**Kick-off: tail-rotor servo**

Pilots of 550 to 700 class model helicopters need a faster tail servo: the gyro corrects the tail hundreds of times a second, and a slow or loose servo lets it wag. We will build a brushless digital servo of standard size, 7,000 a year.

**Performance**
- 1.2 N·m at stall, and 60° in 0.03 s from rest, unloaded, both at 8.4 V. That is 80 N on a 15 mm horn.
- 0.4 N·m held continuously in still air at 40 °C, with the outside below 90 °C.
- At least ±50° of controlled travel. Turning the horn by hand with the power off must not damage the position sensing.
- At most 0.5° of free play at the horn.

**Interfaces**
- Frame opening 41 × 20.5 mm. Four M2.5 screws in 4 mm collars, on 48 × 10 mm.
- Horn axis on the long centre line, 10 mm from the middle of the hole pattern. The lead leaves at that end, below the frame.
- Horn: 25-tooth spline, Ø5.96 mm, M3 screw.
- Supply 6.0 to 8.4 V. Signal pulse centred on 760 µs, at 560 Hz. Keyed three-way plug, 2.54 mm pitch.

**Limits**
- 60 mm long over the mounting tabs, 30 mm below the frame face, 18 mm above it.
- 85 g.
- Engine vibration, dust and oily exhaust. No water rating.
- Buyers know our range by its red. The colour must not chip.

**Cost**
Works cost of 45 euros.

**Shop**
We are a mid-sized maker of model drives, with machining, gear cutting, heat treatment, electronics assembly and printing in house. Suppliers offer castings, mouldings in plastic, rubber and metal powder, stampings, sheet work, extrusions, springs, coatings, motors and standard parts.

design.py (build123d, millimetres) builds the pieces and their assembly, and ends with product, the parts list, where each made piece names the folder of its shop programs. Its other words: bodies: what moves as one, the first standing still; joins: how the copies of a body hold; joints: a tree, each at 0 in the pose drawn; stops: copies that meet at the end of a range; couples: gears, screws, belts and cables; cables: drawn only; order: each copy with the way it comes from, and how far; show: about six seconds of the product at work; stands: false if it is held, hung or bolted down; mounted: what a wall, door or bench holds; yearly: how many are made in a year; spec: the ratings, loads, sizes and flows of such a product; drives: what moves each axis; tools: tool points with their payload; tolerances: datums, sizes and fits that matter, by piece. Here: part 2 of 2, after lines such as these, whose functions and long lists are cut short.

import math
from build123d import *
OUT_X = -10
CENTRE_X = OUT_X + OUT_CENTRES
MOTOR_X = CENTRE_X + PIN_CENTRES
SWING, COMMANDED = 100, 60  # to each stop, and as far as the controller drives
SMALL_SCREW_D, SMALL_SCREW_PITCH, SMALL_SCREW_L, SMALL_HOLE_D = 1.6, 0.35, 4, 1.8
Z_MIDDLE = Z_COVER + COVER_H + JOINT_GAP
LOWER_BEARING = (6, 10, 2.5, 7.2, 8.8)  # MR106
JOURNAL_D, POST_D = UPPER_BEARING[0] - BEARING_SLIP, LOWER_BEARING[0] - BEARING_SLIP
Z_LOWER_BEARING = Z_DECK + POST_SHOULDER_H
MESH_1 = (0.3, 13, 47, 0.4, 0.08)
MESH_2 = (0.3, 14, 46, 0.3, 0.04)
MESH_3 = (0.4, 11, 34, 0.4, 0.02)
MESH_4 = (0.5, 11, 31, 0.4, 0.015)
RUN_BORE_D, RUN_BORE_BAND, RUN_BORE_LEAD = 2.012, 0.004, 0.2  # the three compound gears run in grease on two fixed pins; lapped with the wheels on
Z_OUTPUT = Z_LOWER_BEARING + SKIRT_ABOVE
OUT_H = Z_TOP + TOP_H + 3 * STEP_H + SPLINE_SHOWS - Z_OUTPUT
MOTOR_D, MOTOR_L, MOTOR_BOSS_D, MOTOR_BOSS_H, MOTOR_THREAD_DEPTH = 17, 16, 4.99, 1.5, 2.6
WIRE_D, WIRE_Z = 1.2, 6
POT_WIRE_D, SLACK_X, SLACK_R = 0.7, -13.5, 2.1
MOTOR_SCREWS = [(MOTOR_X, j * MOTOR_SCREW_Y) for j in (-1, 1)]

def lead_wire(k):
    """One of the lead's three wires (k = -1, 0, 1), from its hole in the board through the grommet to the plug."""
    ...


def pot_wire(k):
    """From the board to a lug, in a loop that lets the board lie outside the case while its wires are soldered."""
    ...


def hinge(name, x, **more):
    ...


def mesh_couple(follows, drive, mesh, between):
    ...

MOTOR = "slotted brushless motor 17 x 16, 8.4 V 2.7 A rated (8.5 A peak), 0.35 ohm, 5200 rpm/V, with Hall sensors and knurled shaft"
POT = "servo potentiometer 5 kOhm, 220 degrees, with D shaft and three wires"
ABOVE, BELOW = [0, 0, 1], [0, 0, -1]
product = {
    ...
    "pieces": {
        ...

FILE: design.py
        "Motor stator": {"bought": MOTOR, "material": "steel", "finish": "zinc steel", "grams": 13,
                         "threads": [{"male": False, "d": SMALL_SCREW_D, "pitch": SMALL_SCREW_PITCH, "from": [0, y, 0], "to": [0, y, -MOTOR_THREAD_DEPTH]} for _, y in MOTOR_SCREWS]},
        "Motor rotor": {"bought": MOTOR, "material": "steel", "finish": "steel", "grams": 4},
        "Potentiometer body": {"bought": POT, "material": "PBT-GF30", "finish": "black plastic", "grams": 0.8},
        "Potentiometer shaft": {"bought": POT, "material": "stainless steel 303", "finish": "steel", "grams": 0.6},
        "Plug": {"bought": "JR servo plug, 3 contacts at 2.54 mm, on a 22 AWG lead", "material": "PA6", "finish": "black plastic", "grams": 0.6},
    },
    # The upper bearing's inner ring is only slid onto the output, and turns with it by friction
    "bodies": {
        "case": ["Middle case-1"],
        "output": ["Output gear-1", "Stop pin-1", "Upper bearing inner-1", "Lower bearing outer-1", "Sensor coupling-1", "Potentiometer shaft-1"],
        "gear 3": ["Wheel 3-1", "Pinion 3-1"],
        "gear 2": ["Wheel 2-1", "Pinion 2-1"],
        "gear 1": ["Wheel 1-1", "Pinion 1-1"],
        "rotor": ["Motor rotor-1", "Motor pinion-1"],
    },
    "joins": [
        # The stubs' teeth carry the torque, and are pressed in wet with retaining compound
        *[[f"Pinion {k}-1", f"Wheel {k}-1", "press"] for k in (1, 2, 3)],
        ["Stop pin-1", "Output gear-1", "press"],
        ["Motor rotor-1", "Motor pinion-1", "press"],
        ["Potentiometer shaft-1", "Sensor coupling-1", "press"], ["Sensor coupling-1", "Output gear-1", "press"],
        ["Centre pin-1", "Middle case-1", "press"], ["Second pin-1", "Middle case-1", "press"],
        ["Upper bearing outer-1", "Top case-1", "press"], ["Lower bearing outer-1", "Output gear-1", "press"],
        ["Control board-1", "Motor stator-1", "solder"], ["Insulator-1", "Bottom cover-1", "glue"], ["Motor insulator-1", "Motor stator-1", "glue"],
    ],
    # The range runs from stop to stop; the controller uses less of it
    "joints": [hinge("output", OUT_X, range=[-SWING, SWING]), hinge("gear 3", CENTRE_X), hinge("gear 2", MOTOR_X), hinge("gear 1", CENTRE_X), hinge("rotor", MOTOR_X)],
    "stops": [{"joint": "output", "at": end, "between": ["Stop pin-1", "Top case-1"]} for end in (-SWING, SWING)],
    "couples": [
        mesh_couple("gear 3", "output", MESH_4, ["Pinion 3-1", "Output gear-1"]),
        mesh_couple("gear 2", "gear 3", MESH_3, ["Pinion 2-1", "Wheel 3-1"]),
        mesh_couple("gear 1", "gear 2", MESH_2, ["Pinion 1-1", "Wheel 2-1"]),
        mesh_couple("rotor", "gear 1", MESH_1, ["Motor pinion-1", "Wheel 1-1"]),
    ],
    # The motor gives 4.9 mN m at 2.7 A, and 15.6 mN m at the controller's limit of 8.5 A; the four meshes and the three plain bores pass 79 % of it
    # It runs up to 43,700 rpm; the speed is the mean over 60 degrees from rest, unloaded: 0.030 s at 8.4 V, and 0.039 s at 6 V
    "drives": [{"joint": "output", "by": ["Motor stator-1", "Motor rotor-1"], "rated": 0.4, "peak": 1.2, "speed": 2000, "brake": False}],
    "tools": [{"on": "Output gear-1", "at": [OUT_X, 0, Z_OUTPUT + OUT_H], "payload_kg": 8}],
    # Electrics
    # VBAT, 6.0 to 8.4 V: from the receiver's battery, by the red and brown wires of the lead to J1, and through the shunt R14
    #   The lead carries up to 2.7 A at rated torque, 3.6 A at stall, and 8.5 A for some milliseconds of a start
    # +3V3, 30 mA: from VBAT by the regulator U2, for the controller U1, the current amplifier U3, the Hall sensors and the potentiometer
    # Signal, a 760 us pulse at 560 Hz: by the orange wire to J1, and through R10 to U1's timer
    # Motor: three half bridges Q1 to Q6 on VBAT; its three terminals are soldered into M1
    # Hall sensors: their five pins are soldered into J2, to three inputs of U1
    # Potentiometer: three wires from its lugs to RV1; the wiper goes through R12 to U1's converter
    # There is no holding brake, fan or stop button: U1 holds the motor to 8.5 A by R14 and U3, and eases off after a second of stall
    #   It brakes the motor short of the output's stops; when the pulse stops, it brakes the motor to rest and then opens the bridge
    # Heat: at rated torque the hot winding loses 3 W and the board 0.4 W; the case runs 37 K warm in still air, and less on a frame or in the rotor's wash
    #   The thermistor R16 lies beside the motor's can, and U1 turns the current down from 85 C; U1, U2 and U3 are 125 C grades
    # The lead is one flat cable, gripped by the grommet and tacked to the board with neutral silicone; it is drawn as three wires
    "cables": [
        *[{"d": WIRE_D, "finish": finish, "through": lead_wire(k)} for k, finish in zip((-1, 0, 1), ("#f59a1e plastic", "#d42020 plastic", "#6b2e20 plastic"))],
        *[{"d": POT_WIRE_D, "finish": finish, "through": pot_wire(k)} for k, finish in enumerate(("red plastic", "white plastic", "black plastic"))],
    ],
    "order": [
        {"put": ["Middle case-1"]},
        {"put": ["Centre pin-1", "Second pin-1"], "from": ABOVE, "travel": 10},
        {"group": "motor", "steps": [
            {"put": ["Motor stator-1", "Motor rotor-1"]},
            {"put": ["Motor pinion-1"], "from": ABOVE, "travel": 5},
            {"put": ["Motor insulator-1"], "from": BELOW, "travel": 5}]},
        {"put": ["@motor"], "from": BELOW, "travel": 25},
        {"put": ["Small screw-1", "Small screw-2"], "from": ABOVE, "travel": 12},
        # The potentiometer comes with its wires on, and is set to mid-track
        {"put": ["Potentiometer body-1", "Potentiometer shaft-1"], "from": BELOW, "travel": 30},
        {"put": ["Small screw-3", "Small screw-4"], "from": BELOW, "travel": 22},
        {"group": "gear 1", "steps": [{"put": ["Wheel 1-1"]}, {"put": ["Pinion 1-1"], "from": ABOVE, "travel": 5}]},
        {"put": ["@gear 1"], "from": ABOVE, "travel": 14},
        {"group": "gear 2", "steps": [{"put": ["Wheel 2-1"]}, {"put": ["Pinion 2-1"], "from": ABOVE, "travel": 8}]},
        {"put": ["@gear 2"], "from": ABOVE, "travel": 12},
        {"group": "output", "steps": [
            {"put": ["Output gear-1"]},
            {"put": ["Stop pin-1"], "from": ABOVE, "travel": 12},
            {"put": ["Sensor coupling-1"], "from": BELOW, "travel": 8},
            {"put": ["Lower bearing outer-1", "Lower bearing inner-1"], "from": BELOW, "travel": 5}]},
        # The bay is still open, for the anvil under the potentiometer's shaft
        {"put": ["@output"], "from": ABOVE, "travel": 12},
        {"group": "gear 3", "steps": [{"put": ["Wheel 3-1"]}, {"put": ["Pinion 3-1"], "from": BELOW, "travel": 8}]},
        {"put": ["@gear 3"], "from": ABOVE, "travel": 22},
        {"put": ["Upper gasket-1"], "from": ABOVE, "travel": 22},
        {"group": "top", "steps": [
            {"put": ["Top case-1"]},
            {"put": ["Upper bearing outer-1", "Upper bearing inner-1"], "from": BELOW, "travel": 15}]},
        {"put": ["@top"], "from": ABOVE, "travel": 22},
        # The servo is turned over. Lead and sensor wires are soldered with the board outside; grommet, board and plug then go in as one
        {"put": ["Grommet-1"], "from": BELOW, "travel": 8},
        {"put": ["Control board-1"], "from": BELOW, "travel": 5},
        {"put": ["Plug-1"], "from": ABOVE, "travel": 10},
        {"put": ["Lower gasket-1"], "from": BELOW, "travel": 5},
        {"group": "cover", "steps": [{"put": ["Bottom cover-1"]}, {"put": ["Insulator-1"], "from": ABOVE, "travel": 5}]},
        {"put": ["@cover"], "from": BELOW, "travel": 6},
        {"put": [f"Case screw-{k}" for k in (1, 2, 3, 4)], "from": BELOW, "travel": 28},
    ],
    "show": [{"move": {"output": share * COMMANDED}, "seconds": seconds} for share, seconds in ((1, 1), (-1, 1.6), (0.25, 0.9), (-0.25, 0.5), (0.25, 0.5), (1, 0.7), (0, 0.8))],
    # The play in the gears' bores and on the post adds to the output's backlash: the bores are gauged after lapping, the post after anodising
    "tolerances": {
        **{f"Pinion {k}": {"features": [{"at": [0, 0, 0], "d": RUN_BORE_D, "size": [0, RUN_BORE_BAND]}]} for k in (1, 2, 3)},
        "Middle case": {"features": [{"at": [OUT_X + POST_D / 2, 0, Z_LOWER_BEARING + LOWER_BEARING[2] / 2 - Z_MIDDLE], "size": "h7"}]},
    },
    "stands": False,
    "mounted": ["Top case-1"],
    "spec": {"grams": 72, "volts": 8.4, "mates": [["Output gear-1", "M3"]], "loads": [{"joint": "output", "newton_metres": 1.2}, {"on": "Output gear-1", "newtons": 80, "way": [0, 1, 0], "at": [OUT_X, 0, Z_OUTPUT + OUT_H - 1]}]},
}
